Subject: Caged inspection drone for fire and rescue services

Hello,

We buy equipment for the country's fire and rescue services. We plan a four-year framework tender for a small four-rotor drone with caged propellers, to look inside damaged buildings before crews go in. We expect to call off 1,000 a year.

It flies close to walls and people. An open hand laid against any side must not meet a blade, and drifting into a wall or ceiling at 0.5 m/s must leave it flying. It has to hold position indoors, without satellite reception, and send the pilot a live forward picture. The crew needs a way, on the craft itself, to make the motors dead whatever the software does.

It travels in a vehicle locker compartment of 400 x 400 x 100 mm, batteries fitted. Ready to fly without payload, it should weigh 1,250 g. It carries a 100 g gas sensor on top, held by four M3 screws on a 30.5 mm square.

Bids are compared in hover without payload: 0.13 hours on a charge, drawing 390 W. Our chargers serve four-cell, 14.8 V lithium batteries through XT60I connectors. Batteries are changed in the field without tools and must not go in upside down. One battery fault must not bring the craft down uncontrolled. Battery cases must be of UL 94 V-0 material.

It works in air from 0 to 40 °C and gets caught in passing showers; we don't ask for an IP rating. Stations must be able to replace propellers with ordinary hand tools.

We aim at 1,500 euros a craft with batteries, without the pilot's transmitter. The price is fixed for the four years and weighs most in the award.

Kind regards,
Procurement, Fire and Rescue Services

The designer's answer:

**Lift inside a 400 mm square**

With the sensor aboard, the target weight is 1.35 kg x 9.81 = 13.2 N. Cages and a box under the rotors obstruct the air, and I allow 15% for that, so each rotor must give 13.2 / 4 / 0.85 = 3.9 N in hover. For control near walls I want about twice that available.

Propeller size sets everything else. Hover power falls roughly with diameter. A 127 mm propeller would need some 10% more power than a 140 mm one, and the 390 W target has no room for it. A 152 mm one would save about 8% and still fit the locker, at 381 mm wide, but every cage would grow, and mass looks like the harder target. I take 140 mm, two blades, 5.5 x 4.3 inch. The cages are 164 mm across and the axes 193 mm apart, which leaves a 29 mm spine between cages and a star-shaped hull in the middle. Overall width is 193 + 164 = 357 mm.

I estimate 8.9 N a rotor at 21,000 rpm, still to be tested. Four give 8.9 x 4 x 0.85 = 30 N.

The propellers sit straight on outrunner motors; a gear would add mass and noise. The 24 x 6 mm stator is wound for 1,900 rpm/V, which is 5 mN m an ampere. At 14 A it gives 0.07 N m continuously and at 22 A 0.11 N m for a second. Loaded hover needs about 0.055 N m. I buy wound stators, magnets and bearings, and turn the base, bell cap, ring and shaft, because their seats need cutting anyway. Two 684 bearings stand 8.8 mm apart between centres. Thrust pulls the shaft upward, so a screw and washer at its lower end hold it down.

**One body, four cages**

The obvious alternative is a flat carbon frame with four bolt-on guards. It is light, but it means many pieces and much hand fitting on every craft. The fixed price and 4,000 craft over the framework favour moulds, so hull, motor beams and all four cages become one moulding in PA6-GF30.

That choice shapes the cages. Their slats stand upright so that the mould opens along them; only the outermost bays and the camera lead's hole need slides. Tall slats have half a degree of draft, and upright faces where the mould halves close on each other have 3 degrees. The slats are 2.3 mm thick at 16.3 mm pitch, and clear the blade tips by about 4.5 mm. Fins 1.1 mm thick guard the underside, with three cross ties to keep them from spreading.

Each motor hangs on one beam from the cage wall; the thin guard fins that also meet it I don't count. At peak thrust its root sees 8.9 N x 80 mm = 710 N mm. The notch for the motor leads leaves only two side walls there, some 1.6 x 11 mm each: 710 / (2 x 1.6 x 11² / 6) = 11 MPa, which is low beside the 100 MPa or so that this material bears when moist, or a third of that in fatigue. The three leads lie in the beam's channel under moulded clips.

Above, one grille covers the two rotors of a side. A ceiling bump at 0.5 m/s brings 0.5 x 1.53 kg x 0.5² = 0.19 J. The shaft has 5.2 mm free under the grille's crown, so the grille must resist with at least 2 x 0.19 / 0.0052 = 73 N before that gap shuts. Three deeper fins carry the crown for this. I estimate 140 N, to be tested.

**Batteries that may fail one at a time**

Hovering for 0.13 h at 390 W takes 51 Wh. Using 85% of the charge, I need 60 Wh. One big battery would be lighter and cheaper, but a single fault would then drop the craft. Two packs of 14.8 V and 2 Ah give 59 Wh together. Each feeds the bus through its own ideal diode, so a full pack can sit beside a flown one and neither charges the other; the craft arms only when they lie within 0.3 V. At the 88 A peak each carries 44 A if they share evenly. At 0.3 V apart the fuller one carries 0.15 V / R more, and stays within its 60 A rating only if each pack's path has a resistance R of at least 0.15 / 16 = 9.4 mΩ, to be measured. If one drops out, the flight controller limits the drives to 55 A and lands.

The packs slide into a box under the hull, side by side. Two keys in each mouth run in grooves in the pack's floor, so it can't enter upside down. A latch tongue 20 mm long, 18 mm wide and 1.2 mm thick catches behind the mouth. Pressing it flush takes 1.5 mm at the tip: with a modulus of 2,300 MPa, 3 x 2,300 x 2.6 x 1.5 / 20³ = 3.4 N. The pack stands 22 mm proud, with a finger hollow under its nose. The cases are thin mouldings in V-0 PC-ABS, with 2.3 mm over the cells for swelling. The XT60I plug that feeds the craft also takes the charger.

**Rain above, heat inside**

The top cover has no vents, and its eave laps over the hull's side walls. Silicone closes the switch, lamps and USB socket, and a membrane covers the buzzer's holes. All air slots face the ground. A 30 mm fan draws air in under the left arm, along the motor controller and out under the right. At the rated current I estimate 8 W of heat in the controller; the fan's free flow of 1.6 l/s warms by 8 / (1.2 x 1.6) = 4 K, and half that flow by 8 K, so the board's own surface is the limit, not the airflow.

The controller lies in the middle of the hull, with the flight controller above it on rubber grommets. An XT90 connector stands up from the power board through the hull floor, and two 12 AWG leads arch over to the controller. A slide switch, worked through the cover, clears a latch and so removes the gate drivers' supply, which no software can restore. An optical-flow sensor looks down through the floor for holding position indoors. The camera hangs under a nose between the front cages and tilts by hand. Radios, sensors and camera are bought units, which suits the price.

**Putting it together**

Inserts go into the body first, then the finished motors. The box, with power board and roof inside, is screwed on from within the hull. Motor controller, plugs, flight controller, camera, fan and radios follow from above or below, then the cover with its panel board. Propellers come next, then grilles, and the packs last. The cover's eave reaches under the grilles' rims, so for service both grilles come off first, then the cover's four screws; loops in its leads let it lift before they are unplugged.

**Against the tender**

- Locker: met, 357 x 357 x 88 mm; a sensor left on may be 18 mm high.
- Mass 1,250 g: missed. Body 382, grilles 130, box and covers 121, motors and propellers 192, electronics 106, fasteners 37 and packs 464 add up to an estimated 1,432 g without leads. The deep guard fins and side plates account for much of the excess, and I keep them for safety. The leads, a closer guard and larger packs will add to it, and I see no cheap way to save so much. A question to the buyer, then: may the craft weigh more, and draw more in hover, for the sake of its guard?
- Payload: the four M3 threads are there. Thrust is twice the loaded weight by estimate, and less with the leads and a closer guard, which then falls short of what I want for control near walls; propeller and motor must be worked out again for that, then tested.
- Hover at 390 W: missed. At 1,432 g I estimate 59.2 x 0.85 / 390 = 0.13 h, but the leads and a closer guard will take the power past 390 W. Larger packs can win back the time, not the power; their size, and the box's, must be worked out again before release, and power and time tested. With the sensor, expect about 7 minutes from the present packs, and less with a closer guard.
- Open hand: missed. Most slots are about 14 mm wide, and the outermost bays open 24 mm high below the blades, so a finger can get in and be cut. This is a bump guard, not a finger guard, and a label doesn't cure that. Before release, slats, fins and rails must stand closer, on the grilles too, until a finger can't reach a blade; that is to be tested, and will cost mass and some thrust. The model doesn't have these changes yet: it still has the wide slots, and the 2 Ah packs with their present box.
- 0.5 m/s bump: to be tested. A sensor taller than 6.7 mm stands above the grilles and meets a ceiling first. I must ask the buyer its height, and work out the cover for that blow.
- Position holding and live picture: provided for, to be tested.
- Motors dead from the craft: provided by the switch's circuit, to be tested. If its contact fails open, the latch keeps its state, and both packs must be pulled. That defeats the stop, so the circuit needs a second contact to clear the latch; the model has none yet.
- Battery change: no tools, one way up; met. The latch is pressed from below, so the craft has to be lifted.
- Chargers: met, 14.8 V and XT60I, if they are set to 4 A at most, which is all that a pack accepts.
- One battery fault: the landing is to be tested. Until the 55 A limit acts, the other pack may face 88 A, so its protection must trip later than that; both times are to be worked out first.
- V-0: the material is a V-0 grade; its rating at 1 mm walls is to be confirmed.
- 0 to 40 °C and showers: to be tested. The notches for the motor leads open from the cages into the hull, and need seals that aren't drawn yet. The 22 A motor peak would overheat the controller if held, so the firmware must allow it for only 1 s in any 10. With loaded hover at 11 A between, that heats like a steady √((22² + 9 x 11²) / 10) = 12.5 A, within the rated 14 A. The leads, a closer guard and larger packs will raise the hover current, and up to 12.8 A the limit still holds: √((22² + 9 x 12.8²) / 10) = 14 A. Once the board reaches 90 °C, the firmware must hold each motor to 14 A.
- Propellers: met with a spanner and hex key, though eight screws hold each grille.
- Price: not costed, which must be done before we bid. The single moulded body, shared grille and bought units serve it.

One more risk: the far side of a cage lies 218 mm from the body's only sprue, behind thin walls, so the mould has little margin in filling. A closer guard takes from that margin, and whether one sprue still fills the body must be calculated before the mould is cut.

design.py (build123d, millimetres) builds the pieces and their assembly, and ends with product, the parts list, where each made piece names the folder of its shop programs. Its other words: bodies: what moves as one, the first standing still; joins: how the copies of a body hold; joints: a tree, each at 0 in the pose drawn; after: joints that move first; holds_by: the pair that keeps a setting, or hand, or load; cables: drawn only; order: each copy with the way it comes from, and how far; show: about six seconds of the product at work; comes_out: pulls right out; limbs: a latch, tab or flap that bends as part of its piece; yearly: how many are made in a year; spec: the ratings, loads, sizes and flows of such a product; drives: what moves each axis; tools: tool points with their payload; balances: it walks, flies, swims or balances. Part 1 of 3:

FILE: design.py
"""Caged quadcopter: four direct-drive rotors in one moulded body, twin grilles, a two-bay battery box."""
import functools
import math

from build123d import *


# ---------------------------------------------------------------- rotor layout and cages
ROTOR = 96.5  # from the middle to each rotor axis, across and along
CAGE_R = 82
CLEAR_R = 73  # inner edge of the slats at the waist; it widens upward, to 4.4 clear of the blade tips
PITCH = 16.3  # of slats and fins
CAGE_Z0, CAGE_Z1 = 34, 78.5
BAND_Z = 72  # underside of the solid band
WAIST_Z = 40.5  # thickest level of all that lies low in a cage
LEDGE_Z = 51.4  # step in the solid wall
WALL_R, WALL_STEP = 79.8, 0.25  # bore of the solid wall
SLAT_T, SLAT_Z1 = 2.3, 76.5
SLAT_BLEND, BAND_EDGE = 0.9, 0.4  # where a slat runs into the band or a plate into the rail; the band's broken upper edge
END_POST_Y = 141  # the innermost slat only ends the solid wall
PLATE_T = 1.8  # plates between the near and the far cage
FIN_T, FIN_Z1 = 1.1, 46.8  # guard fins under the propeller
RAIL_Z, RAIL_T, RAIL_W = 60.3, 2, 3.3
RAIL_R = 76.6  # back of the rail between the cages
LOW_RAIL_Z = 39.6
GUARD_TIES, GUARD_TIE_W = [(0, 1, 4), (-40, -2, 2)], 1.6  # distance from the rotor's axis, first and last fin
EDGE_TIE_Y, EDGE_TIE_FINS, EDGE_TIE_Z = ROTOR + 40, range(-3, 4), (34.6, 35.8)  # the outer tie runs along the fins' lower edge
SILL_H = 2.3
STRUT_Y = 60.5
LUG_R, LUG_ANGLE, LUG_Z1, LUG_NECK = 76.1, 42, 77, 4.8
SIDE_LUG = (172.5, 35)
DRAFT = 0.5  # on tall walls
STEEP = 1.0  # on low walls and bosses
SHUT_OFF = 3  # on faces in line with which the mould's halves close on each other

# ---------------------------------------------------------------- pedestal and beam
PEDESTAL_R, PEDESTAL_Z1 = 19, 47
SEAT_Z, DECK_T = 44, 2
BEAM_W, CHANNEL_W = 10, 7
BEAM_Z1 = 51.6
BEAM_RISE_TOP, BEAM_RISE_UNDER = (73.5, 65.5), (61.5, 53)
CLIP_X, CLIP_W, CLIP_REACH = (39.5, 56), 3, 4.5  # wire clips
NOTCH_X, NOTCH_W, NOTCH_Z1 = (14, 17), 5.8, 55  # at its top; it passes an MR30 plug on edge through the cage wall

# ---------------------------------------------------------------- hull
WALL = 1.6
FLOOR_Z = CAGE_Z0 + WALL
HULL_R = 81.4  # the hull's side of the cage wall
HULL_END = 104
HOOD_END, HOOD_Z1 = 112, 66.8
SPINE_BLEND = 1.5  # where the spine's end runs into the cages
POST, POST_Z1 = 34.6, 60  # cover posts on the diagonals
STACK, STACK_Z = 30.5, 40  # 30.5 mm flight-stack hole square
BOX_SCREWS = [(0, -46), (0, 46), (-57, -13), (-57, 13), (57, -13), (57, 13)]
BOX_DOWELS = [(-48, 0), (48, 0)]
NOSE_END, NOSE_Z = 131, 60  # the far hood's roof runs on between the cages, and the camera hangs under it
EAVE_Z, EAVE_R, LIP_Z = 77.5, 80.2, 76.3  # the cover's eave laps over the hull's walls, and sheds rain into the cages; its lip lies inside them
VENT_END, VENT_PITCH, VENT_W, VENT_L, VENTS = 109.5, 3.6, 2.4, 22, 5  # all face the ground: air in under the left arm, out under the right
INTAKE_Y, INTAKE_L = 11.5, 19  # two more intake slots lie beside the flow sensor
FAN_X, FAN_W, FAN_T = -65.5, 30, 7  # a 30 x 7 fan stands across the left arm and blows along the motor controller
BAFFLE_T, FAN_LEAD_Y = 1.6, 8
BOSS_D = 6.4
INSERT_D, SCREW_HOLE, HEAD_HOLE, SCREW_FLOOR = 3.5, 3.1, 5.4, 2  # M2.5 heat-set inserts and button screws
WELL_D = 7.5

# ---------------------------------------------------------------- grille and top cover
RIM_Z0, RIM_Z1 = 79, 82.8
GRILLE_SKIN, GRILLE_SKIRT, INTAKE_R = 1, 1.2, 78
GRILLE_FIN_T, GRILLE_Z1, FIN_BLEND = 1.8, 88, 0.6
LEADER_W = 2.6
TIE_Y, TIE_T = 28, 1.1  # cross ribs that share a push among the fins
DEEP_FINS, DEEP_FIN_T, DEEP_FIN_R = range(-1, 2), 1.4, (45, 65)  # these fins go on down to the rim's underside, and run out toward their ends
SHAFT_ROOM_D = 14  # the middle rib parts round the shaft, which has 5.2 free under the crown
CROWN_D, CROWN_Z1 = 48.6, 88.2
COVER_Z1 = 81.5
SKIN = 1.2  # of the top cover
PAYLOAD_BOSS_D, PAYLOAD_DEPTH = 7, 5.5  # four M3 inserts on the 30.5 mm square take the payload
DISH_W, DISH_L, DISH_DEPTH = 16, 10, 1.8  # sinks the drive switch below the grilles
PORT_W, PORT_L, PORT_DEPTH = 13.4, 7.4, 2.5  # well round the USB socket: it takes the cap, or a USB Type-C plug's body of 12.35 x 6.5
LAMP_HOLE, TETHER_HOLE, TETHER_L = 4.4, 2.2, 13
SOUND_HOLE, SOUND_VENT_D, SOUND_VENT_T = 1.5, 7, 0.3  # three holes over the buzzer, and the membrane under them
BOOT_T, BOOT_WALL, BOOT_BEAD = 0.5, 1.3, 0.6  # the panel's seal: dome, wall, and the bead that the cover flattens
BOOT_GRIP, SQUEEZE = 0.05, 0.2  # interference a side of the boot on the switch, and of a silicone plug in the cover
CAP_T, CAP_LAP, TETHER_W, TETHER_FOLD = 0.6, 1, 3, 9  # the USB cap's lid, and where its tether folds
GAP = 0.3  # between moulded pieces
ROOT_R, BODY_ROOT_R = 0.5, 0.6  # in the inside corners of box and packs, and of the body

# ---------------------------------------------------------------- battery box and packs
BOX_W, BOX_Z0 = 123.4, 1
BOX_Y0, BOX_Y1 = -80, 84
BOX_WALL, BOX_SIDE, ROOF_T = 1.2, 1.2, 1  # floor, sides, roof
KEEL_W, KEEL_Z = 32, 0.3
KEEL_CORE_W, KEEL_CORE_Y = 28, ((-62, -4), (4, 66))  # the keel is hollow between its feet and its middle
FEET = [(x, y) for x in (-10, 10) for y in (-68, 72)]
ROOF_WINDOW_L, ROOF_RIB_T = 78, 1.2
BAY_X, BAY_Z = 28.5, 16.9
BAY_W, BAY_H, BAY_R = 50.2, 26.2, 4.3
EDGING_DEPTH, EDGING_FLANGE, EDGING_LEAD = 3, 1, 0.5
KERB_T, KERB_H, KERB_FLARE, KERB_ANGLE = 1.1, 5, 6, 15  # each guide beside a pack begins with a flare
KERB_CLOSE, KERB_CLOSE_Y, PACK_HEADROOM = 0.35, 36, 0.2  # they close in to 0.15 a side before the plug meets its socket
PACK_W, PACK_H, PACK_R, PACK_WALL = 47, 23.4, 3, 1
PACK_L, PACK_PROUD = 163, 22
GRIP_W, GRIP_Y, GRIP_H = 20, (4.8, 20.9), 7  # a finger hooks under the pack's nose to draw it
PACK_Y, PACK_Z = BOX_Y0 - PACK_PROUD, BAY_Z - PACK_H / 2
SEAM_Z, SEAM_Y = PACK_H - PACK_R, 3.5  # the case's seams
LAP, LAP_GAP = 3, 0.1  # lid and cap are bonded in the tray by a lap
KEY_X, KEY_W, KEY_H, GROOVE_W, GROOVE_H = 13, 2.2, 1.4, 3, 1.8  # keys in the mouth and grooves in the pack's floor: it enters one way up only
LATCH_Y, LATCH_L, LATCH_W, LATCH_T, BARB, LATCH_ANGLE = PACK_PROUD + EDGING_DEPTH + 0.4, 20, 18, 1.2, 1.4, 4.4
LATCH_ROOT, LATCH_FOOT, LATCH_Z, LATCH_PEG_D = LATCH_Y + LATCH_L, 8, 0.1, 2.5  # its foot is welded in the pocket, over two pegs
LATCH_PEGS = [(s * LATCH_W / 4, LATCH_ROOT + LATCH_FOOT / 2) for s in (1, -1)]
POCKET_W, POCKET_H = 20.4, 1.9  # the latch lies outside the case, in a closed pocket of its floor
PLAY = 0.15  # on each side of a board, plug or lip in its moulded seat
CELL_W, CELL_H, CELL_L, CELL_Y, CELL_Z = 42, 17.2, 124, 23.6, 2.9  # 4S 2000 mAh at 330 Wh a litre; the 2.3 under the lid lets it swell 13%
BULKHEAD_Y = GRIP_Y[1] + 1.2  # the cells' stop toward the pack's face
STRIP_X, STRIP_W, STRIP_T, STRIP_L, END_PAD_T = 17, 6, 3, 110, 2  # foam tape on the cells' edges and end
CARRIER_T, STOP_T = 3.2, 2  # the cells' tab carrier, and the ribs that it bears on
STOP_Y = CELL_Y + CELL_L + CARRIER_T + PLAY
GUARD_Y = STOP_Y + STOP_T + 0.55  # the pack's protection board hangs on its plug, clear of the case
TAB_W, TAB_T, TAB_JOG = 10, 0.3, 1.6  # the cells' tabs, each with a jog that takes up the plug's play
XT60_W, XT60_H, XT60_L, XT60_NOSE, XT60_PINS, XT60_DATA = 15.6, 8.1, 15.7, 7.5, 7.2, 2.2  # Amass XT60I, which has a data pin
PACK_PLUG_Z = SEAM_Z - XT60_H / 2 - PLAY
EAR_W, EAR_T, EAR_Y1 = 21.6, 2, PACK_L - PACK_WALL - PLAY  # the plug's flange lies behind the tray's end wall
ANCHOR_T = 1.6  # at their root, of the two hooked ribs that shut that flange in

# ---------------------------------------------------------------- motor, heights from its seat
BELL_D = 29.5
MOUNT_PCD = 19  # four M3 on a 19 mm circle
PILOT_D, PILOT_H = 11, 1
FLANGE_H, BASE_H, BASE_FOOT_D, BASE_RIM_D = 4.5, 6.7, 28, 26.8
WINDOW_W, WINDOW_H, WINDOW_R, WINDOW_CORNER = 7, 5.4, (7.5, 12.3), 2.2
TUBE_D, TUBE_SEAT_D = 11, 12.6
STATOR_D, STATOR_Z0, STATOR_Z1, TEETH = 24, 7.8, 13.8, 12
BEARING_BORE, BEARING_D, BEARING_W, BEARING_Z = 4, 9, 4, 1  # 684ZZ
JOURNAL_D, BEARING_SEAT_D = BEARING_BORE, BEARING_D - 0.01  # a push fit h5, so that the bell comes off; a light press N7
SHOULDER_D = 7.8
RING_Z0, RING_Z1, RING_BORE = 7.4, 15.5, 27.1
POLES, MAGNET_W, MAGNET_T, MAGNET_H, AIR_GAP = 14, 4.5, 1.5, 6.5, 0.25
SPIGOT_Z, SPIGOT_BORE, CEILING_Z = 14.2, 24.6, 15.8
CAP_EDGE_Z, CAP_Z1, CAP_FLAT_D = 16.6, 20, 20
CAP_BOSS_D, PROP_Z = 11.5, 22
SPOKES, SPOKE_W, VENT_Z, VENT_R, VENT_CORNER = 6, 3, 15.3, 6.1, 1.6
CAP_BORE, PRESS = 5.5, 0.02
COLLAR_D, COLLAR_Z, LAND_D = 7.5, 14.8, 5.4
SHIM_T, ORING_GAP = 0.3, 0.8
SHAFT_Z0, SHAFT_Z1, THREAD_Z = BEARING_Z - SHIM_T - ORING_GAP, 38, 28.5
SHAFT_TAP_DEPTH, SHAFT_DRILL_DEPTH = 6.5, 8
GLUE = 0.04  # play of a bonded seat

# ---------------------------------------------------------------- propeller, 5.5 x 4.3 inch
PROP_D, HUB_D, HUB_H, HUB_BORE = 140, 14.6, 7.5, 5.05  # fits an M5 propeller shaft
BLADE = [  # radius, chord, angle, thickness, height of the chord's middle
    (16, 12.5, 30, 2.2, 3.8), (26, 14.4, 26.5, 1.9, 3.9), (37, 15.4, 22.7, 1.7, 3.8), (48, 14.4, 19, 1.45, 3.5), (59, 11.6, 16.2, 1.2, 3), (PROP_D / 2, 6, 14, 0.9, 2.5)]
BLADE_ROOT = [(3.5, 12.4, 19, 4.6, 3.6), (7.5, 11, 26, 3.5, 3.7), (11.5, 11.3, 29.5, 2.6, 3.8), BLADE[0]]  # flares into the hub
TRAILING_EDGE = 0.3  # the sections are NACA four-digit ones with a round nose
TAIL_T, TAIL_TAPER = 0.7, 0.9  # their tails stay full enough to fill, and taper to that edge in the last 0.9
BORE_PIN_D, BORE_WEB = 4.5, 1.5  # the hub is gated on a web in its bore, which is then drilled and reamed
CAMBER, HUB_CORE_R = 0.035, 4.9

# ---------------------------------------------------------------- boards and avionics
PCB_T = 1.6
ESC_SIZE, ESC_CORNER = 68, 5
FC_W, FC_L = 58, 48
STANDOFF_H, GROMMET_FLANGE, GROMMET_HOLE, SPACER_D = 12, 1.5, 5, 4
ESC_TOP = STACK_Z + PCB_T
FC_Z = ESC_TOP + STANDOFF_H + GROMMET_FLANGE
FC_TOP = FC_Z + PCB_T
POWER_W, POWER_H, POWER_Z0 = 92, 30.6, BOX_Z0 + BOX_WALL
POWER_Y = PACK_Y + PACK_L + 0.5 + XT60_L  # its face toward the packs
POWER_SCREWS = [(s * 41, PACK_Z + PACK_PLUG_Z) for s in (-1, 1)]  # x and z: beside each socket, through the box's end wall
POWER_RIBS, POWER_RIB_T = (17, *(POWER_SCREWS[1][0] + s * 2.4 for s in (-1, 1))), 1.4
CLINCH_HOLE = 4.2
XT90_W, XT90_H, XT90_PINS, XT90_DATA = 20.9, 10.3, 10.9, (1.3, 6)  # Amass XT90 with two data pins
XT90_BACK, XT90_MOUTH, XT90_NOSE, XT90_GRIP = 2.5, 24.6, 10.5, 18
SUPPLY_Z = 17.5  # the supply socket's pins; it stands up from the power board into the hull
SUPPLY_SLOT = (-XT90_W / 2 - 0.8, XT90_W / 2 + 0.8, POWER_Y - XT90_H - 0.8, POWER_Y + 0.8)
LEAD_PITCH, LEAD_Y, LEAD_HOLE = 12, 29, 3.4  # the supply leads are soldered into the motor controller
PHASE_SOCKET = (20, 30)  # middle pin of each MR30 socket
LINK_Y, LINK_PINS = (-29.5, -20), 9  # the link's sockets on motor controller and flight controller
FC_SOCKETS = {"camera": (-5.2, 20, 0), "packs": (5.2, 20, 0), "video": (25, 13, -90), "flow": (-25, 10.4, 90), "fan": (-25, 0, 90), "receiver": (-25, -10.4, 90)}
FC_SATELLITE, FC_PANEL = (25, 1.8, -90), (25, -12, -90)  # six and eight pins
MR30_PINS, MR30_FACE, MR30_NOSE, MR30_PLUG_L, MR30_W, MR30_H = 3.5, 5, 5.2, 17, 11.8, 5.3  # Amass MR30, upright, the plug with its cap
GH_PITCH, GH_H, GH_D, GH_PLUG_TOP = 1.25, 4.05, 4.25, 6.5  # JST GH
PANEL_W, PANEL_L, PANEL_Y, PANEL_TOP = 38, 30, -54, 73  # the board under the cover; the places that follow are on it
PANEL_SCREWS, PANEL_SOCKET_Y = [(-15.3, 0), (15.3, 0)], 11.5
USB_AT, BUZZER_AT, SWITCH_AT, LAMPS = (6, 4), (-6, 2.8), (0, -9.5), [(-13, -9.5), (13, -9.5)]
USB_W, USB_T, USB_H = 8.9, 3.2, 7.5  # USB-C receptacle, upright
SWITCH_W, SWITCH_L, SWITCH_H, KNOB_W, KNOB_H, SWITCH_TRAVEL = 8.6, 4.3, 4.5, 2, 4, 2  # C&K OS102011 slide switch
LAMP_D, LAMP_Z, LAMP_BARREL = 3, 2.3, 3.7
CAMERA_W, CAMERA_Y0, CAMERA_L, LENS_D, LENS_REACH = 19, 131.5, 10, 14, 16.7  # 19 mm micro camera, M2 side screws
CAMERA_DROP, CAMERA_HOLE = 12.5, 7.2  # its axis under the bracket's seat; the hole that passes its plug into the hull
BRACKET_T, BRACKET_SCREWS = 1, (117.5, 126.5)
VIDEO_AT, FLOW_AT, RECEIVER_AT, SATELLITE_AT = (82, 0), (-82, 0), (0, -80), (0, -84)

ROTORS = {"near right": (1, -1), "far right": (1, 1), "far left": (-1, 1), "near left": (-1, -1)}
BAYS = {"left": -1, "right": 1}
AXIS = (ROTOR, ROTOR)
UP = (Align.CENTER, Align.CENTER, Align.MIN)
DOWN = (Align.CENTER, Align.CENTER, Align.MAX)


# ================================================================ helpers
def lean(height, degrees=DRAFT):
    return abs(height) * math.tan(math.radians(degrees))


def station(k):
    """X of the k-th slat or fin outboard of a rotor axis."""
    return ROTOR + k * PITCH


def polar(r, degrees, about=(0, 0)):
    return about[0] + r * math.cos(math.radians(degrees)), about[1] + r * math.sin(math.radians(degrees))


def rect(x0, x1, y0, y1, radius=0):
    with BuildSketch() as plan:
        with Locations(((x0 + x1) / 2, (y0 + y1) / 2)):
            RectangleRounded(abs(x1 - x0), abs(y1 - y0), radius) if radius else Rectangle(abs(x1 - x0), abs(y1 - y0))
    return plan.sketch


def disc(d, at=(0, 0)):
    with BuildSketch() as plan:
        with Locations(at):
            Circle(d / 2)
    return plan.sketch


def block(x0, x1, y0, y1, z0, z1):
    with BuildPart() as solid:
        extrude(Pos(0, 0, z0) * rect(x0, x1, y0, y1), z1 - z0)
    return solid.part


def drafted(plan, z0, z1, widest, degrees=DRAFT):
    """A prism from z0 to z1 that has the plan's size at the level widest and tapers away from it."""
    with BuildPart() as prism:
        if z0 < widest:
            extrude(Pos(0, 0, widest) * plan, widest - z0, taper=degrees)
            mirror(about=Plane.XY.offset(widest), mode=Mode.REPLACE)
        if z1 > widest:
            extrude(Pos(0, 0, widest) * plan, z1 - widest, taper=degrees)
    return prism.part


def turned(profile, at=(0, 0)):
    """The (r, z) profile, revolved about the upright through at."""
    with BuildPart() as solid:
        with BuildSketch(Plane.XZ.rotated((0, 0, -110))):
            Polygon(*profile, align=None)
        revolve(axis=Axis.Z)
    return solid.part.moved(Pos(*at))


def spindle(r, z0, z1, level, at=(0, 0), way=-1, degrees=DRAFT):
    """A round body of radius r at level; away from it, it narrows (way -1) or widens (way 1)."""
    heights = sorted({z0, min(max(level, z0), z1), z1})
    return turned([(0, z0), *((r + way * lean(z - level, degrees), z) for z in heights), (0, z1)], at)


def along_y(section, y0, y1):
    """A section drawn in x and z, run from y0 to y1."""
    with BuildPart() as solid:
        extrude(Plane.XZ.offset(-y0) * section, y1 - y0, dir=(0, 1, 0))
    return solid.part


def inside_corners(part):
    """The edges along which two faces meet in a sharp hollow corner."""
    first, corners = {}, ShapeList()
    for face in part.faces():
        for edge in face.edges():
            normal = face.normal_at(edge @ 0.5)
            if first.setdefault(edge, normal).cross(normal).dot(edge % 0.5) > 0.7:
                corners.append(edge)
    return corners


def blade_section(x, t, z0, z1, widest, round_foot=True, round_top=False, inboard=None):
    """A slat or fin, t thick at the level widest. inboard: another such level for the face toward the spine."""
    side = lambda level: [(t / 2 - lean(z - level), z) for z in sorted({z0, level, z1})]
    with BuildSketch() as section:
        Polygon(*((x + w, z) for w, z in side(widest)), *((x - w, z) for w, z in side(inboard or widest)[::-1]), align=None)
        for z, wanted in ((z0, round_foot), (z1, round_top)):
            if wanted:
                fillet(section.vertices().filter_by(lambda v: abs(v.Y - z) < 1e-6), t / 2 - lean(z - widest) - 0.15)
    return section.sketch


# ================================================================ body
def cage_outside():
    top = CAGE_R - lean(CAGE_Z1 - BAND_Z)
    return turned([(0, CAGE_Z0), (CAGE_R - lean(BAND_Z - CAGE_Z0), CAGE_Z0), (CAGE_R, BAND_Z), (top, CAGE_Z1 - BAND_EDGE), (top - BAND_EDGE, CAGE_Z1), (0, CAGE_Z1)], AXIS)


def clear_bore(z0=CAGE_Z0 - 1, z1=CAGE_Z1 + 1):
    return spindle(CLEAR_R, z0, z1, WAIST_Z, AXIS, way=1, degrees=SHUT_OFF)


def rail_bore(z0=RAIL_Z + RAIL_T, z1=CAGE_Z1 + 1):
    """Above the rail the plates stand back by its width."""
    return spindle(RAIL_R, z0, z1, RAIL_Z + RAIL_T, AXIS, way=1, degrees=SHUT_OFF)


def wall_bore():
    z0, z1, step = CAGE_Z0 - 1, CAGE_Z1 + 1, WALL_R + WALL_STEP
    return turned([(0, z0), (WALL_R + lean(WAIST_Z - z0), z0), (WALL_R, WAIST_Z), (WALL_R + lean(LEDGE_Z - WAIST_Z), LEDGE_Z),
                   (step, LEDGE_Z), (step + lean(z1 - LEDGE_Z), z1), (0, z1)], AXIS)


def blend_section(stations, t, radius, z, way):
    """The blends on both sides of blades t thick, where they rise (way 1) or hang (way -1) from a face at z."""
    reach, centre = t / 2 + radius - 0.05, z + way * (radius - 0.05)
    with BuildSketch() as section:
        add([rect(station(k) - reach, station(k) + reach, centre, z - way * 0.5) for k in stations])
        with Locations(*((station(k) + s * reach, centre) for k in stations for s in (1, -1))):
            Circle(radius, mode=Mode.SUBTRACT)
    return section.sketch


def slat_blends():
    """The rounded upper corners of the openings between the slats."""
    with BuildPart() as blends:
        add(along_y(blend_section(range(-4, 5), SLAT_T, SLAT_BLEND, BAND_Z, -1), ROTOR, 200))
        add(cage_outside(), mode=Mode.INTERSECT)
        add(wall_bore(), mode=Mode.SUBTRACT)
    return blends.part


def behind_end_post():
    return drafted(rect(station(-4) - 5, station(-4) + 10, ROTOR, END_POST_Y), WAIST_Z, CAGE_Z1, CAGE_Z1, SHUT_OFF)


def lug_plan(at, toward, reach, grow=0.0):
    """A screw lug, with a neck that runs to the wall which carries it."""
    r = BOSS_D / 2 + grow
    with BuildSketch() as plan:
        with BuildLine():
            ThreePointArc((0, r), (-r, 0), (0, -r))
            Polyline((0, -r), (reach + grow, -r), (reach + grow, r), (0, r))
        make_face()
    return Pos(*at) * Rot(0, 0, toward) * plan.sketch


def lugs():
    """Place, direction and neck of the grille's four lugs on the far right cage; the first hangs on the solid wall."""
    return [*((polar(LUG_R, a, AXIS), a, LUG_NECK) for a in (180 + LUG_ANGLE, 180 - LUG_ANGLE, LUG_ANGLE)), (SIDE_LUG, 0, LUG_NECK)]


def under_lug(lug):
    """The room under a lug of the cage: it widens down to the waist, and ends within the wall."""
    with BuildPart() as room:
        add(drafted(lug_plan(*lug, lean(BAND_Z - WAIST_Z, SHUT_OFF)), CAGE_Z0, BAND_Z, WAIST_Z, SHUT_OFF))
        extrude(disc(2 * (LUG_R + LUG_NECK), AXIS), BAND_Z + 1, mode=Mode.INTERSECT)
    return room.part


def clip_plans():
    """Wire clips reach over the beam's channel from alternate sides."""
    edge = CHANNEL_W / 2 + 0.2
    return [rect(x - CLIP_W / 2, x + CLIP_W / 2, ROTOR + side * (edge - CLIP_REACH), ROTOR + side * edge) for x, side in zip(CLIP_X, (1, -1))]


def wire_notch(width=NOTCH_W):
    return drafted(rect(*NOTCH_X, ROTOR - width / 2, ROTOR + width / 2), CAGE_Z0 - 1, NOTCH_Z1, NOTCH_Z1, -SHUT_OFF)


def lower_pins():
    """Windows under the wire clips, and the notch that takes the wires through the cage wall."""
    edge, top = CHANNEL_W / 2 + 0.2, BEAM_Z1 - WALL
    between_walls = drafted(rect(0, ROTOR, ROTOR - edge, ROTOR + edge), CAGE_Z0 - 1, top, CAGE_Z0 - 1)
    return [wire_notch(), *(drafted(plan, CAGE_Z0 - 1, top, top, -SHUT_OFF) & between_walls for plan in clip_plans())]


def beam_side(inset=0.0):
    """The beam seen from the side: it rises from the pedestal to the spine. With inset, its wire channel."""
    x0, x1 = (NOTCH_X[1] - 1, ROTOR - PEDESTAL_R - 0.5) if inset else (ROTOR - CAGE_R + 1, ROTOR - PEDESTAL_R + 3)
    with BuildSketch() as side:
        with BuildLine():
            under = FilletPolyline((x1, CAGE_Z0 + inset), (BEAM_RISE_UNDER[0] + inset / 3, CAGE_Z0 + inset),
                                   (BEAM_RISE_UNDER[1] + inset / 3, WAIST_Z + inset), (x0, WAIST_Z + inset), radius=9)
            top = FilletPolyline((x0, BEAM_Z1 + inset), (BEAM_RISE_TOP[1], BEAM_Z1 + inset),
                                 (BEAM_RISE_TOP[0], PEDESTAL_Z1 + inset), (x1, PEDESTAL_Z1 + inset), radius=11)
            Line(under @ 1, top @ 0)
            Line(top @ 1, under @ 0)
        make_face()
    return side.sketch


@functools.cache
def motor_beam():
    with BuildPart() as beam:
        add(along_y(beam_side(), ROTOR - BEAM_W, ROTOR + BEAM_W))
        add(drafted(rect(0, ROTOR, ROTOR - BEAM_W / 2, ROTOR + BEAM_W / 2), CAGE_Z0 - 1, BEAM_Z1 + 1, WAIST_Z), mode=Mode.INTERSECT)
    return beam.part


@functools.cache
def wire_channel():
    top = BEAM_Z1 + WALL + 1
    with BuildPart() as channel:
        add(along_y(beam_side(WALL), ROTOR - BEAM_W, ROTOR + BEAM_W))
        add(block(ROTOR - PEDESTAL_R - 1, ROTOR - PEDESTAL_R + 4, ROTOR - BEAM_W, ROTOR + BEAM_W, SEAT_Z, PEDESTAL_Z1 + WALL))
        add(drafted(rect(0, ROTOR, ROTOR - CHANNEL_W / 2, ROTOR + CHANNEL_W / 2), CAGE_Z0, top, top), mode=Mode.INTERSECT)
        for plan in clip_plans():
            extrude(Pos(0, 0, BEAM_Z1 - WALL) * plan, WALL, mode=Mode.SUBTRACT)
        add(wire_notch(BEAM_W), mode=Mode.SUBTRACT)
    return channel.part


@functools.cache
def hull_room():
    """The electronics bay: one quarter of the star between the cages."""
    top = CAGE_Z1 + 1
    with BuildPart() as room:
        add(drafted(rect(-10, station(1) + 1, -10, HULL_END - WALL), FLOOR_Z, top, top))
        add(spindle(HULL_R, CAGE_Z0, top + 1, top + 1, AXIS, way=1), mode=Mode.SUBTRACT)
    return room.part


def over_edge_tie():
    """The room over the edge tie, which widens up to the waist."""
    plan = rect(station(EDGE_TIE_FINS[0]), station(EDGE_TIE_FINS[-1]), EDGE_TIE_Y - GUARD_TIE_W / 2, EDGE_TIE_Y + GUARD_TIE_W / 2)
    return drafted(plan, EDGE_TIE_Z[1], WAIST_Z, EDGE_TIE_Z[1], -SHUT_OFF)


def spine_blend():
    """Fills the corner between the spine's end wall and the cage, and follows the draft of both."""
    with BuildPart() as blend:
        for z in (CAGE_Z0, HOOD_Z1 - WALL / 2, CAGE_Z1 - BAND_EDGE):
            face, r = HULL_END - lean(z - HOOD_Z1 + WALL / 2) - 0.05, CAGE_R - lean(z - BAND_Z) - 0.05
            y = face + SPINE_BLEND
            x = ROTOR - math.sqrt((r + SPINE_BLEND) ** 2 - (y - ROTOR) ** 2)
            end = polar(SPINE_BLEND, math.degrees(math.atan2(ROTOR - y, ROTOR - x)), (x, y))
            with BuildSketch(Plane.XY.offset(z)):
                with BuildLine():
                    RadiusArc((x, face), end, -SPINE_BLEND)
                    Polyline(end, (end[0] + 0.5, end[1]), (end[0] + 0.5, face - 0.5), (x, face - 0.5), (x, face))
                make_face()
        loft(ruled=True)
    return blend.part


def within_body(edge):
    """Whether a corner lies in the hull or under its hood, round the motor's deck, or on the floor of the wire channel or at its end."""
    x, y, z = edge @ 0.5
    r = math.dist((x, y), AXIS)
    in_hull = r > HULL_R - PLAY and x < station(1) and y < HOOD_END - 1 and FLOOR_Z - PLAY < z < HOOD_Z1 - 1 and edge.length > 1
    at_deck = r < PEDESTAL_R - 1 and z < SEAT_Z + PLAY and edge.geom_type == GeomType.CIRCLE
    in_channel = PEDESTAL_R < r < WALL_R and abs(abs(y - ROTOR) - CHANNEL_W / 2) < 0.2 and abs((edge % 0.5).X) > 0.5 and z < SEAT_Z - 1
    at_its_end = PEDESTAL_R < r < PEDESTAL_R + 1 and abs(y - ROTOR) < CHANNEL_W / 2 and z < SEAT_Z - 1
    return in_hull or at_deck or in_channel or at_its_end


@functools.cache
def body_quarter():
    """The far right cage with its share of the hull."""
    side_x = ROTOR + CAGE_R
    with BuildPart() as quarter:
        # cage wall and hull, with the hood at the spine's end
        add(drafted(rect(-10, ROTOR / 2, ROTOR, HOOD_END), WAIST_Z, HOOD_Z1, HOOD_Z1))
        fillet(quarter.edges().filter_by(Axis.X).filter_by(lambda e: e.center().Y > HULL_END), 0.7)
        add(drafted(rect(-10, ROTOR / 2, ROTOR - 10, HOOD_END - WALL), WAIST_Z - 1, HOOD_Z1 - WALL, WAIST_Z - 1), mode=Mode.SUBTRACT)
        add(drafted(rect(-10, station(1) + 0.5, -10, HULL_END), CAGE_Z0, CAGE_Z1, HOOD_Z1 - WALL / 2))
        add([cage_outside(), spine_blend()])
        add(wall_bore(), mode=Mode.SUBTRACT)
        add(hull_room(), mode=Mode.SUBTRACT)
        # the wall is open under the band, but for the part beside the hull
        add([block(station(-4), 200, ROTOR, 200, 0, BAND_Z), block(station(1), 200, -20, ROTOR, 0, BAND_Z),
             block(station(4), 200, -20, ROTOR, 0, 100)], mode=Mode.SUBTRACT)
        # slats round the end, with the two rails of the outermost bay
        with BuildPart():
            add([along_y(blade_section(station(k), SLAT_T, CAGE_Z0, SLAT_Z1, BAND_Z, inboard=WAIST_Z * (k == -4)), ROTOR, 200) for k in range(-4, 5)])
            with BuildPart():
                inner, outer = CAGE_R - RAIL_W, CAGE_R + 1
                add([turned([(inner, z0), (outer, z0 + under), (outer, z1 - 0.2), (inner, z1)], AXIS)
                     for z0, z1, under in ((RAIL_Z - 0.1, RAIL_Z + RAIL_T + 0.1, 0.2), (CAGE_Z0, CAGE_Z0 + SILL_H, 0))])
                add(block(station(4), 200, ROTOR, 200, 0, 100), mode=Mode.INTERSECT)
            add(cage_outside(), mode=Mode.INTERSECT)
            add([clear_bore(), behind_end_post()], mode=Mode.SUBTRACT)
        add(slat_blends())
        # plates and rail between the near and the far cage
        with BuildPart():
            add([along_y(blade_section(station(k), PLATE_T, CAGE_Z0, CAGE_Z1 if k == 1 else SLAT_Z1, BAND_Z, round_foot=k > 1, inboard=CAGE_Z0 * (k == 1)), 0, ROTOR) for k in range(1, 5)])
            with BuildPart():
                add(along_y(blend_section(range(1, 5), PLATE_T - 2 * lean(BAND_Z - RAIL_Z), SLAT_BLEND, RAIL_Z, -1), 0, ROTOR))
                add(block(0, 200, 0, ROTOR, RAIL_Z, RAIL_Z + RAIL_T))
                extrude(disc(2 * RAIL_R, AXIS), 100, mode=Mode.INTERSECT)
                add(block(station(1), station(4), 0, ROTOR, 0, 100), mode=Mode.INTERSECT)
            add([clear_bore(), rail_bore()], mode=Mode.SUBTRACT)
            add(block(station(1.5), 200, -1, ROTOR, BAND_Z, 100) - spindle(CAGE_R + 2, BAND_Z, 100, BAND_Z, AXIS, degrees=STEEP), mode=Mode.SUBTRACT)
        add(block(station(4), side_x - 1, STRUT_Y, STRUT_Y + RAIL_W, RAIL_Z, RAIL_Z + RAIL_T))
        add(along_y(blade_section(side_x - PLATE_T / 2, PLATE_T, CAGE_Z0, CAGE_Z1, BAND_Z, round_foot=False), 0, ROTOR))
        # guard fins under the propeller, and the low rail across them
        with BuildPart():
            add([along_y(blade_section(station(k), FIN_T, CAGE_Z0 + 0.2, FIN_Z1, WAIST_Z, round_top=True), 0, 200) for k in range(-4, 5)])
            extrude(disc(2 * (CAGE_R - 1.2), AXIS), 100, mode=Mode.INTERSECT)
            add([block(station(0.5), 200, 0, ROTOR, 0, 100) - spindle(CLEAR_R + 1, 0, 100, WAIST_Z, AXIS)], mode=Mode.SUBTRACT)
            # the two inner fins end where the battery box shuts the cage
            add(drafted(rect(0, station(-2.5), 0, -BOX_Y0 - 2), CAGE_Z0, FIN_Z1 + 1, WAIST_Z, -DRAFT), mode=Mode.SUBTRACT)
        for k in (1, 2, 3):
            y = ROTOR - math.sqrt(CLEAR_R ** 2 - ((k + 1) * PITCH + 1.5) ** 2)
            add(block(station(k), station(k + 1), y, y + RAIL_W, LOW_RAIL_Z, LOW_RAIL_Z + RAIL_T))
        # three ties keep a finger from spreading the fins
        add([block(station(first), station(last), ROTOR + y - GUARD_TIE_W / 2, ROTOR + y + GUARD_TIE_W / 2, LOW_RAIL_Z, LOW_RAIL_Z + RAIL_T) for y, first, last in GUARD_TIES])
        extrude(over_edge_tie().faces().sort_by(Axis.Z)[0], EDGE_TIE_Z[1] - EDGE_TIE_Z[0])
        with BuildPart():  # over the edge tie each fin has a pad that tapers upward
            add([along_y(blade_section(station(k), FIN_T + 0.2, EDGE_TIE_Z[1], WAIST_Z, EDGE_TIE_Z[1], round_foot=False), 0, 200) for k in EDGE_TIE_FINS])
            add(over_edge_tie(), mode=Mode.INTERSECT)
        # motor pedestal and beam
        with BuildPart() as pedestal:
            add(spindle(PEDESTAL_R, CAGE_Z0, PEDESTAL_Z1, WAIST_Z, AXIS, degrees=STEEP))
            fillet(pedestal.edges().filter_by(GeomType.CIRCLE).sort_by(Axis.Z)[0], 0.9)
        add(motor_beam())
        add([spindle(PEDESTAL_R - WALL, SEAT_Z, PEDESTAL_Z1 + 1, SEAT_Z, AXIS, way=1, degrees=STEEP),
             spindle(PEDESTAL_R - WALL, CAGE_Z0 - 1, SEAT_Z - DECK_T, SEAT_Z - DECK_T, AXIS, way=1, degrees=STEEP), wire_channel()], mode=Mode.SUBTRACT)
        add(lower_pins(), mode=Mode.SUBTRACT)
        with BuildSketch(Plane.XY.offset(SEAT_Z)):
            with Locations(AXIS):
                Circle(PILOT_D / 2 + PLAY)
                with PolarLocations(MOUNT_PCD / 2, 4, 45):
                    Circle(3.4 / 2)
                with PolarLocations(12.5, 3, -90, 270):
                    Circle(5 / 2)
        extrude(amount=-DECK_T, mode=Mode.SUBTRACT)
        # lugs for the grille; a shallow pilaster lets the one on the solid wall leave the mould
        add([drafted(lug_plan(*lug), BAND_Z, LUG_Z1, BAND_Z, STEEP) for lug in lugs()])
        with BuildPart():
            add(under_lug(lugs()[0]))
            add(spindle(WALL_R - 0.5, 0, BAND_Z, BAND_Z, AXIS, way=1), mode=Mode.SUBTRACT)
        # cover post with its tie, and the boss of the board stack
        post, post_hole = cored_boss((POST, POST), POST_Z1, DRAFT)
        add([post, Rot(0, 0, 45) * drafted(rect(POST * 2 ** 0.5, ROTOR * 2 ** 0.5 - CAGE_R + 1, -0.8, 0.8), FLOOR_Z, LEDGE_Z, FLOOR_Z),
             spindle(4, FLOOR_Z, STACK_Z, STACK_Z, (STACK / 2, STACK / 2), way=1, degrees=STEEP)])
        add(post_hole, mode=Mode.SUBTRACT)
        # the hull's side walls end under the cover's eave
        add(block(-10, station(1) + PLATE_T / 2 + 2 * GAP, -10, HULL_END - WALL - PLAY, EAVE_Z, 100), mode=Mode.SUBTRACT)
        with BuildSketch(Plane.XY.offset(BAND_Z)):
            with Locations(*(lug[0] for lug in lugs())):
                Circle(INSERT_D / 2)
        extrude(amount=LUG_Z1 - BAND_Z, mode=Mode.SUBTRACT)
        with Locations((STACK / 2, STACK / 2, STACK_Z)):
            Hole(4 / 2, STACK_Z - CAGE_Z0)
        add(block(0, 200, 0, 200, 0, 100), mode=Mode.INTERSECT)
        fillet(inside_corners(quarter.part).filter_by(within_body), BODY_ROOT_R)
    return quarter.part


def camera_lead_hole(end=HOOD_END + 1):
    return along_y(disc(CAMERA_HOLE, (0, NOSE_Z - CAMERA_DROP)), HULL_END - 2 * WALL, end)


def nose_plan(end=NOSE_END):
    """The wedge between the far cages, from the hood on."""
    with BuildSketch() as plan:
        add(rect(-ROTOR / 2, ROTOR / 2, HOOD_END - 1, end))
        with Locations(AXIS, (-ROTOR, ROTOR)):
            Circle(CAGE_R - 1.1, mode=Mode.SUBTRACT)
    return plan.sketch


def under_nose(edge):
    """Whether a corner lies under the nose, between the far cages."""
    x, y, z = edge @ 0.5
    return math.dist((abs(x), y), AXIS) > HULL_R and abs(x) < ROTOR / 4 and HOOD_END - 1 < y < NOSE_END - 1 and WAIST_Z + 1 < z < HOOD_Z1 - 1


def fan_guides():
    """Two channels that the fan drops into, and the webs that shut the arm beside it."""
    x0, x1, side, top = FAN_X - FAN_T / 2 - PLAY, FAN_X + FAN_T / 2 + PLAY, FAN_W / 2 + PLAY, FLOOR_Z + FAN_W * 0.6
    wall = ROTOR - math.sqrt((HULL_R - 0.8) ** 2 - (ROTOR + FAN_X) ** 2)
    with BuildSketch() as channel:
        add(rect(x0 - BAFFLE_T, x1 + BAFFLE_T, side - 1.2, side + BAFFLE_T))
        add(rect(x0, x1, 0, side), mode=Mode.SUBTRACT)
    with BuildPart() as guides:
        extrude(Pos(0, 0, FLOOR_Z) * channel.sketch, top - FLOOR_Z)
        draft(guides.faces() - guides.faces().filter_by(Axis.Z), Plane.XY.offset(FLOOR_Z), DRAFT)
        add(drafted(rect(FAN_X - BAFFLE_T / 2, FAN_X + BAFFLE_T / 2, side, wall), FLOOR_Z - WALL / 2, LIP_Z - PLAY, FLOOR_Z))
        mirror(about=Plane.XZ)
    return guides.part


def beside_fan(edge):
    """Whether a corner lies round the fan's guides; the seat of its frame stays square."""
    x, y, z = edge @ 0.5
    in_seat = abs(x - FAN_X) < FAN_T / 2 + GAP and abs(y) < FAN_W / 2 + GAP
    return abs(x - FAN_X) < FAN_T and abs(y) < ROTOR / 2 and math.dist((-x, abs(y)), AXIS) > HULL_R and z > FLOOR_Z - PLAY and not in_seat


def vent_slots():
    with BuildSketch() as slots:
        with Locations(*((s * (VENT_END - k * VENT_PITCH), 0) for k in range(VENTS) for s in (1, -1))):
            SlotOverall(VENT_L, VENT_W, rotation=90)
        with Locations(*((FLOW_AT[0], s * INTAKE_Y) for s in (1, -1))):
            SlotOverall(INTAKE_L, VENT_W)
    return slots.sketch


def supply_slot(z, t):
    """Passes the supply socket through a wall from z to z + t, with a lead-in below."""
    x0, x1, y0, y1 = SUPPLY_SLOT
    with BuildPart() as slot:
        extrude(Pos(0, 0, z) * rect(x0, x1, y0, y1, 1), t)
        add(drafted(rect(x0 - 0.5, x1 + 0.5, y0 - 0.5, y1 + 0.5, 1.5), z, z + 0.5, z, 45))
    return slot.part


def cored_boss(at, top, degrees, floor=FLOOR_Z):
    """A boss on a floor, and its hole: the seat of an insert at the top, cored from below."""
    seat, under, r = top - 5, floor - WALL - 1, INSERT_D / 2
    hole = [(0, under), (r + lean(seat - under), under), (r, seat), (r, top), (0, top)]
    return spindle(BOSS_D / 2, floor, top, top, at, way=1, degrees=degrees), turned(hole, at)


@functools.cache
def make_body():
    with BuildSketch(Plane.XY.offset(CAGE_Z0)) as floor_holes:  # box screws and dowels, flow sensor's window, vents
        with Locations(*BOX_SCREWS):
            Circle(SCREW_HOLE / 2)
        with Locations(*BOX_DOWELS):
            Circle(3.2 / 2)
        with Locations(FLOW_AT):
            Circle(9.4 / 2)
        add(vent_slots())
    roof = HOOD_Z1 - WALL
    holes = [extrude(floor_holes.sketch, WALL), supply_slot(CAGE_Z0, WALL), camera_lead_hole()]
    with BuildPart() as body:
        add(body_quarter())
        mirror(about=Plane.YZ)
        mirror(about=Plane.XZ)
        add(fan_guides())
        # the nose, with the camera's two bosses under it
        extrude(Pos(0, 0, roof) * nose_plan(), WALL)
        add([spindle(BOSS_D / 2, NOSE_Z, roof, NOSE_Z, (0, y), way=1, degrees=STEEP) for y in BRACKET_SCREWS])
        fillet(inside_corners(body.part).filter_by(lambda e: under_nose(e) or beside_fan(e)), BODY_ROOT_R)
        with Locations(*((0, y, NOSE_Z) for y in BRACKET_SCREWS)):
            Cylinder(INSERT_D / 2, roof - NOSE_Z, align=UP, mode=Mode.SUBTRACT)
        add(holes, mode=Mode.SUBTRACT)
    return body.part


# ================================================================ grille and top cover
def screw_wells(places, foot, top, skin):
    """Bosses that hang down to the body's inserts, and the stepped holes that sink the screw heads in them."""
    seat = foot + SCREW_FLOOR
    hole = [(0, foot), (SCREW_HOLE / 2, foot), (SCREW_HOLE / 2, seat), (HEAD_HOLE / 2, seat), (HEAD_HOLE / 2 + lean(top - seat, STEEP), top), (0, top)]
    return [spindle(WELL_D / 2, foot, top - skin, foot, at, way=1, degrees=STEEP) for at in places], [turned(hole, at) for at in places]


def grille_screws():
    return [(x, s * y) for s in (1, -1) for (x, y), _, _ in lugs()]


def grille_outline(inset=0.0):
    with BuildSketch() as outline:
        with Locations((ROTOR, ROTOR), (ROTOR, -ROTOR)):
            Circle(CAGE_R - inset)
        add(rect(station(1) - 1.2 + inset, ROTOR + CAGE_R - inset, -ROTOR, ROTOR))
    return outline.sketch

@functools.cache
def make_grille():
    """One grille covers the near and the far rotor of a side."""
    under, ceiling = RIM_Z1 - GRILLE_SKIN, CROWN_Z1 - GRILLE_SKIN
    with BuildPart() as grille:
        extrude(Pos(0, 0, RIM_Z0) * grille_outline(), RIM_Z1 - RIM_Z0)
        fillet(grille.edges().group_by(Axis.Z)[-1], 1)
        extrude(Pos(0, 0, RIM_Z0) * grille_outline(GRILLE_SKIRT), under - RIM_Z0, mode=Mode.SUBTRACT)
        with BuildSketch(Plane.XY.offset(under)) as openings:
            add(rect(station(1) + 2, ROTOR + INTAKE_R, -ROTOR, ROTOR))
            with Locations((ROTOR, ROTOR), (ROTOR, -ROTOR)):
                Circle(CAGE_R - 1, mode=Mode.SUBTRACT)
            fillet(openings.vertices(), 1.5)
            with Locations((ROTOR, ROTOR), (ROTOR, -ROTOR)):
                Circle(INTAKE_R)
            with Locations(*grille_screws()):
                Circle(WELL_D / 2 + 0.5, mode=Mode.SUBTRACT)
        extrude(amount=GRILLE_SKIN, mode=Mode.SUBTRACT)
        # nine fins and a crown over each rotor; the outer four fins run through
        with BuildPart():
            add([along_y(blade_section(station(k), GRILLE_FIN_T, under, GRILLE_Z1, under, round_foot=False, round_top=True), 0, 200) for k in range(-4, 5)])
            add(spindle(CAGE_R - 0.15, under, CROWN_Z1, under, AXIS, degrees=STEEP) + block(station(0.5), 200, 0, ROTOR, 0, 100), mode=Mode.INTERSECT)
            with BuildPart() as crown:
                add(spindle(CROWN_D / 2, under, CROWN_Z1, under, AXIS, degrees=STEEP))
                fillet(crown.edges().filter_by(GeomType.CIRCLE).sort_by(Axis.Z)[-1], 1.5)
            with BuildPart():  # each fin runs into the rim with a blend
                add(along_y(blend_section(range(-4, 5), GRILLE_FIN_T, FIN_BLEND, RIM_Z1, 1), 0, 200))
                add(turned([(INTAKE_R + 0.2, under), (CAGE_R - 1.2, under), (CAGE_R - 1.2, GRILLE_Z1), (INTAKE_R + 0.2, GRILLE_Z1)], AXIS), mode=Mode.INTERSECT)
            with BuildPart(mode=Mode.SUBTRACT):  # the three middle fins go on as ribs under the crown; one parts round the shaft
                add(spindle(CROWN_D / 2 - GRILLE_SKIRT, under, ceiling, under, AXIS, degrees=STEEP))
                add([along_y(blade_section(station(k), DEEP_FIN_T, under, ceiling, ceiling, round_foot=False), 0, 200) for k in DEEP_FINS], mode=Mode.SUBTRACT)
                add(spindle(SHAFT_ROOM_D / 2 + TIE_T, under, ceiling, ceiling, AXIS, degrees=STEEP), mode=Mode.SUBTRACT)
                add(spindle(SHAFT_ROOM_D / 2, under, ceiling, under, AXIS, degrees=STEEP))
            with BuildPart():
                add([Rot(0, 0, 90) * along_y(blade_section(ROTOR + s * TIE_Y, TIE_T, RIM_Z0, RIM_Z1, under, round_foot=False), -200, 0) for s in (1, -1)])
                add(spindle(INTAKE_R + 2, RIM_Z0, RIM_Z1, under, AXIS, degrees=STEEP), mode=Mode.INTERSECT)
            with BuildPart():  # the deep fins bear a push on the crown
                add([along_y(blade_section(station(k), DEEP_FIN_T, RIM_Z0, under, under, round_foot=False), 0, 200) for k in DEEP_FINS])
                add(turned([(SHAFT_ROOM_D / 2 + TIE_T, under), (SHAFT_ROOM_D - 1, RIM_Z0), (DEEP_FIN_R[0], RIM_Z0), (DEEP_FIN_R[1], under)], AXIS), mode=Mode.INTERSECT)
            mirror(about=Plane.XZ)
        # a thick rib across the middle ties the long fins and leads the melt to them
        add(drafted(rect(station(1) - 0.6, ROTOR + CAGE_R - 1, -LEADER_W / 2, LEADER_W / 2), RIM_Z0, RIM_Z1, under, STEEP))
        wells, holes = screw_wells(grille_screws(), LUG_Z1, RIM_Z1, GRILLE_SKIN)
        add(wells)
        add(holes, mode=Mode.SUBTRACT)
    return grille.part


def star(r, x, y):
    """The hull's plan: what the four cages of radius r leave of a rectangle."""
    with BuildSketch() as plan:
        Rectangle(2 * x, 2 * y)
        with GridLocations(2 * ROTOR, 2 * ROTOR, 2, 2):
            Circle(r, mode=Mode.SUBTRACT)
    return plan.sketch


COVER_SCREWS = [(a * POST, b * POST) for a, b in ROTORS.values()]
STACK_HOLES = [(a * STACK / 2, b * STACK / 2) for a, b in ROTORS.values()]


def on_panel(*places):
    return [(x, PANEL_Y + y) for x, y in places]


def switch_dish(grow=0.0):
    (x, y), = on_panel(SWITCH_AT)
    plan = rect(x - DISH_W / 2 - grow, x + DISH_W / 2 + grow, y - DISH_L / 2 - grow, y + DISH_L / 2 + grow, 3 + grow)
    return drafted(plan, COVER_Z1 - DISH_DEPTH - grow, COVER_Z1, COVER_Z1, 15)


def port_plan(grow=0.0):
    return rect(-PORT_W / 2 - grow, PORT_W / 2 + grow, -PORT_L / 2 - grow, PORT_L / 2 + grow, 3 + grow)


def port_well(grow=0.0):
    floor = COVER_Z1 - PORT_DEPTH - grow
    return drafted(Pos(*on_panel(USB_AT)[0]) * port_plan(grow), floor, COVER_Z1, floor, -STEEP)


def dome_plan(grow=0.0):
    """The room in which the switch's knob slides."""
    half, side = (KNOB_W + SWITCH_TRAVEL) / 2 + GAP + grow, KNOB_W / 2 + GAP + grow
    return rect(-half, half, -side, side, 0.5 + grow)


EAVE_X = station(1) + PLATE_T / 2 + GAP


@functools.cache
def make_top_cover():
    """It has no opening to the sky that isn't sealed."""
    under, arm, end = COVER_Z1 - SKIN, station(1) - 1.2 - GAP, HULL_END - WALL - GAP
    with BuildPart() as cover:
        extrude(Pos(0, 0, CAGE_Z1) * star(CAGE_R + GAP, arm, HULL_END - 0.1), COVER_Z1 - CAGE_Z1)
        fillet(cover.edges().group_by(Axis.Z)[-1], 0.8)
        extrude(Pos(0, 0, EAVE_Z) * star(EAVE_R, EAVE_X, end), CAGE_Z1 - EAVE_Z)  # eave
        extrude(Pos(0, 0, LIP_Z) * star(HULL_R + GAP, arm + 0.7, end), EAVE_Z - LIP_Z)  # locating lip
        add(drafted(star(CAGE_R + GAP + 1.2, arm - 1.2, end - 1.2), LIP_Z, under, LIP_Z), mode=Mode.SUBTRACT)
        with BuildSketch(Plane.XY.offset(under)):  # stiffening ribs
            Rectangle(2 * VIDEO_AT[0], 1)
            add(rect(-0.5, 0.5, PANEL_Y + PANEL_L / 2 + 6, HULL_END - 3))
        extrude(amount=-2.5)
        # a baffle shuts the arm over the fan and holds it down; the flow sensor's lead passes its notch
        fan_top = FLOOR_Z + FAN_W + PLAY
        add(drafted(rect(FAN_X - 0.65, FAN_X + 0.65, -FAN_W / 2, FAN_W / 2), fan_top, under, under))
        add(block(FAN_X - 1, FAN_X + 1, FAN_LEAD_Y - 3, FAN_LEAD_Y + 3, fan_top, fan_top + 3), mode=Mode.SUBTRACT)
        # bosses for the payload's inserts and the panel board's
        add([spindle(PAYLOAD_BOSS_D / 2, under - PAYLOAD_DEPTH, under, under - PAYLOAD_DEPTH, at, way=1, degrees=STEEP) for at in STACK_HOLES])
        add([spindle(BOSS_D / 2, PANEL_TOP, under, PANEL_TOP, at, way=1, degrees=STEEP) for at in on_panel(*PANEL_SCREWS)])
        with Locations(*((*at, COVER_Z1) for at in STACK_HOLES)):
            Cylinder(4 / 2, PAYLOAD_DEPTH, align=DOWN, mode=Mode.SUBTRACT)
        add([spindle(INSERT_D / 2, PANEL_TOP, under, PANEL_TOP, at) for at in on_panel(*PANEL_SCREWS)], mode=Mode.SUBTRACT)
        add([switch_dish(SKIN), port_well(SKIN)])
        add([switch_dish(), port_well()], mode=Mode.SUBTRACT)
        with BuildSketch(Plane.XY.offset(COVER_Z1)):  # openings for the panel board's parts and the cap's tether
            with Locations(*on_panel(USB_AT)):
                SlotOverall(USB_W + 2 * GAP, USB_T + 2 * GAP)
                with Locations((0, TETHER_L)):
                    Circle(TETHER_HOLE / 2)
            with Locations(*on_panel(SWITCH_AT)):
                add(dome_plan(BOOT_T + PLAY))
            with Locations(*on_panel(*LAMPS)):
                Circle(LAMP_HOLE / 2)
            with Locations(*on_panel(BUZZER_AT)):
                with PolarLocations(SOUND_HOLE, 3, 90):
                    Circle(SOUND_HOLE / 2)
        extrude(amount=-PORT_DEPTH - SKIN, mode=Mode.SUBTRACT)
        wells, holes = screw_wells(COVER_SCREWS, POST_Z1, COVER_Z1, SKIN)
        with BuildSketch(Plane.XY.offset(LIP_Z)):  # webs from the wells to the lip
            with PolarLocations(POST * 2 ** 0.5 + 2.5, 4, 45):
                Rectangle(5, BOSS_D + 0.4)
        extrude(amount=under - LIP_Z)
        add(wells)
        add(holes, mode=Mode.SUBTRACT)
    return cover.part


SEAL_SHOULDER, SEAL_WEB_Z = COVER_Z1 - DISH_DEPTH - SKIN - PANEL_TOP, LAMP_Z + 1.5


@functools.cache
def make_panel_seal():
    """Origin on the panel board under the switch. A closed boot is stretched over the switch, and the cover presses on its bead; the knob is
    pushed through its thin dome. A web joins it to two hoods, which plug the lamps' holes and pass their light."""
    body = lambda grow: rect(-SWITCH_W / 2 - grow, SWITCH_W / 2 + grow, -SWITCH_L / 2 - grow, SWITCH_L / 2 + grow, 0.2 + grow)
    lamps, knob_top = [(x - SWITCH_AT[0], 0) for x, _ in LAMPS], SWITCH_H + KNOB_H + 0.1
    with BuildPart() as seal:
        extrude(body(BOOT_WALL), SEAL_SHOULDER)
        extrude(Pos(0, 0, SEAL_SHOULDER) * (body(BOOT_WALL) - body(BOOT_WALL - BOOT_BEAD)), BOOT_BEAD)
        extrude(dome_plan(BOOT_T), knob_top + BOOT_T)
        fillet(seal.edges().group_by(Axis.Z)[-1], BOOT_T)
        extrude(Pos(0, 0, SEAL_WEB_Z) * rect(lamps[0][0], lamps[1][0], -LAMP_D / 2, LAMP_D / 2), BOOT_WALL)
        r, top = LAMP_HOLE / 2 + SQUEEZE, COVER_Z1 - PANEL_TOP
        add([turned([(0, SEAL_WEB_Z), (r, SEAL_WEB_Z), (r, top - 0.4), (r - 0.4, top), (0, top)], at) for at in lamps])
        extrude(body(-BOOT_GRIP), SWITCH_H, mode=Mode.SUBTRACT)
        extrude(dome_plan(), knob_top, mode=Mode.SUBTRACT)
        with Locations(*((*at, LAMP_Z + LAMP_BARREL) for at in lamps)):
            Cylinder(LAMP_D / 2, LAMP_BARREL, align=DOWN, mode=Mode.SUBTRACT)
            Sphere(LAMP_D / 2, mode=Mode.SUBTRACT)
    return seal.part


@functools.cache
def make_usb_cap():
    """Origin on the cover's face. It plugs the well round the socket; a nail lifts its tab, and a stud on its tether is pulled through the cover."""
    depth, stud = PORT_DEPTH - GAP, TETHER_HOLE / 2 + SQUEEZE / 2
    with BuildPart() as cap:
        extrude(port_plan(SQUEEZE), -depth)
        chamfer(cap.edges().group_by(Axis.Z)[0], 0.4)
        with BuildSketch():
            add([port_plan(CAP_LAP), rect(-TETHER_W, TETHER_W, -PORT_L / 2 - 2.5 * CAP_LAP, 0, 1), rect(-TETHER_W / 2, TETHER_W / 2, 0, TETHER_L), disc(TETHER_W + 1.5, (0, TETHER_L))])
        extrude(amount=CAP_T)
        add(turned([(0, 0), (stud, 0), (stud, -SKIN), (stud + 0.4, -SKIN), (stud + 0.4, -SKIN - 0.4), (stud - 0.5, -SKIN - 2), (0, -SKIN - 2)], (0, TETHER_L)))
        with BuildSketch(Plane.XY.offset(-depth)):
            SlotOverall(USB_W, USB_T)
        extrude(amount=PANEL_TOP + USB_H - COVER_Z1 + depth + PLAY, mode=Mode.SUBTRACT)
    return cap.part


def make_sound_vent():
    with BuildPart() as vent:
        Cylinder(SOUND_VENT_D / 2, SOUND_VENT_T, align=DOWN)
    return vent.part


# ================================================================ battery box
ROOF_Z = CAGE_Z0 - ROOF_T
BOX_FLOOR = BOX_Z0 + BOX_WALL
PACK_END = PACK_Y + PACK_L


def box_plan(inset=0.0):
    return rect(-BOX_W / 2 + inset, BOX_W / 2 - inset, BOX_Y0 + inset, BOX_Y1 - inset, max(2.2 - inset, 0.7))


def bay_mouth(x, grow=0.0):
    return rect(x - BAY_W / 2 - grow, x + BAY_W / 2 + grow, BAY_Z - BAY_H / 2 - grow, BAY_Z + BAY_H / 2 + grow, BAY_R + grow)


def rib(x0, x1, y0, y1, top):
    """A rib on the box's floor, with the size given at its root."""
    return drafted(rect(x0, x1, y0, y1), BOX_FLOOR, top, BOX_FLOOR)


def kerb(x, side, y0, y1):
    """A guide at x that runs along a pack; its front end flares toward side, and near the socket it closes in."""
    flare, close = side * lean(KERB_FLARE, KERB_ANGLE), x - side * KERB_CLOSE
    face = [(x + flare, y0), (x, y0 + KERB_FLARE), *([(x, KERB_CLOSE_Y - KERB_FLARE / 2), (close, KERB_CLOSE_Y), (close, y1)] if y1 > KERB_CLOSE_Y else [(x, y1)])]
    with BuildPart() as guide:
        with BuildSketch(Plane.XY.offset(BOX_FLOOR)):
            Polygon(*(face + [(u + side * KERB_T, v) for u, v in face[::-1]])[::-side], align=None)
        extrude(amount=PACK_Z + KERB_H - BOX_FLOOR)
        draft(guide.faces() - guide.faces().filter_by(Axis.Z), Plane.XY.offset(BOX_FLOOR), DRAFT)
    return guide.part


def power_screw_holes(end=BOX_Y1 + 1):
    return [along_y(disc(SCREW_HOLE, at), BOX_Y1 - 2 * BOX_SIDE, end) for at in POWER_SCREWS]
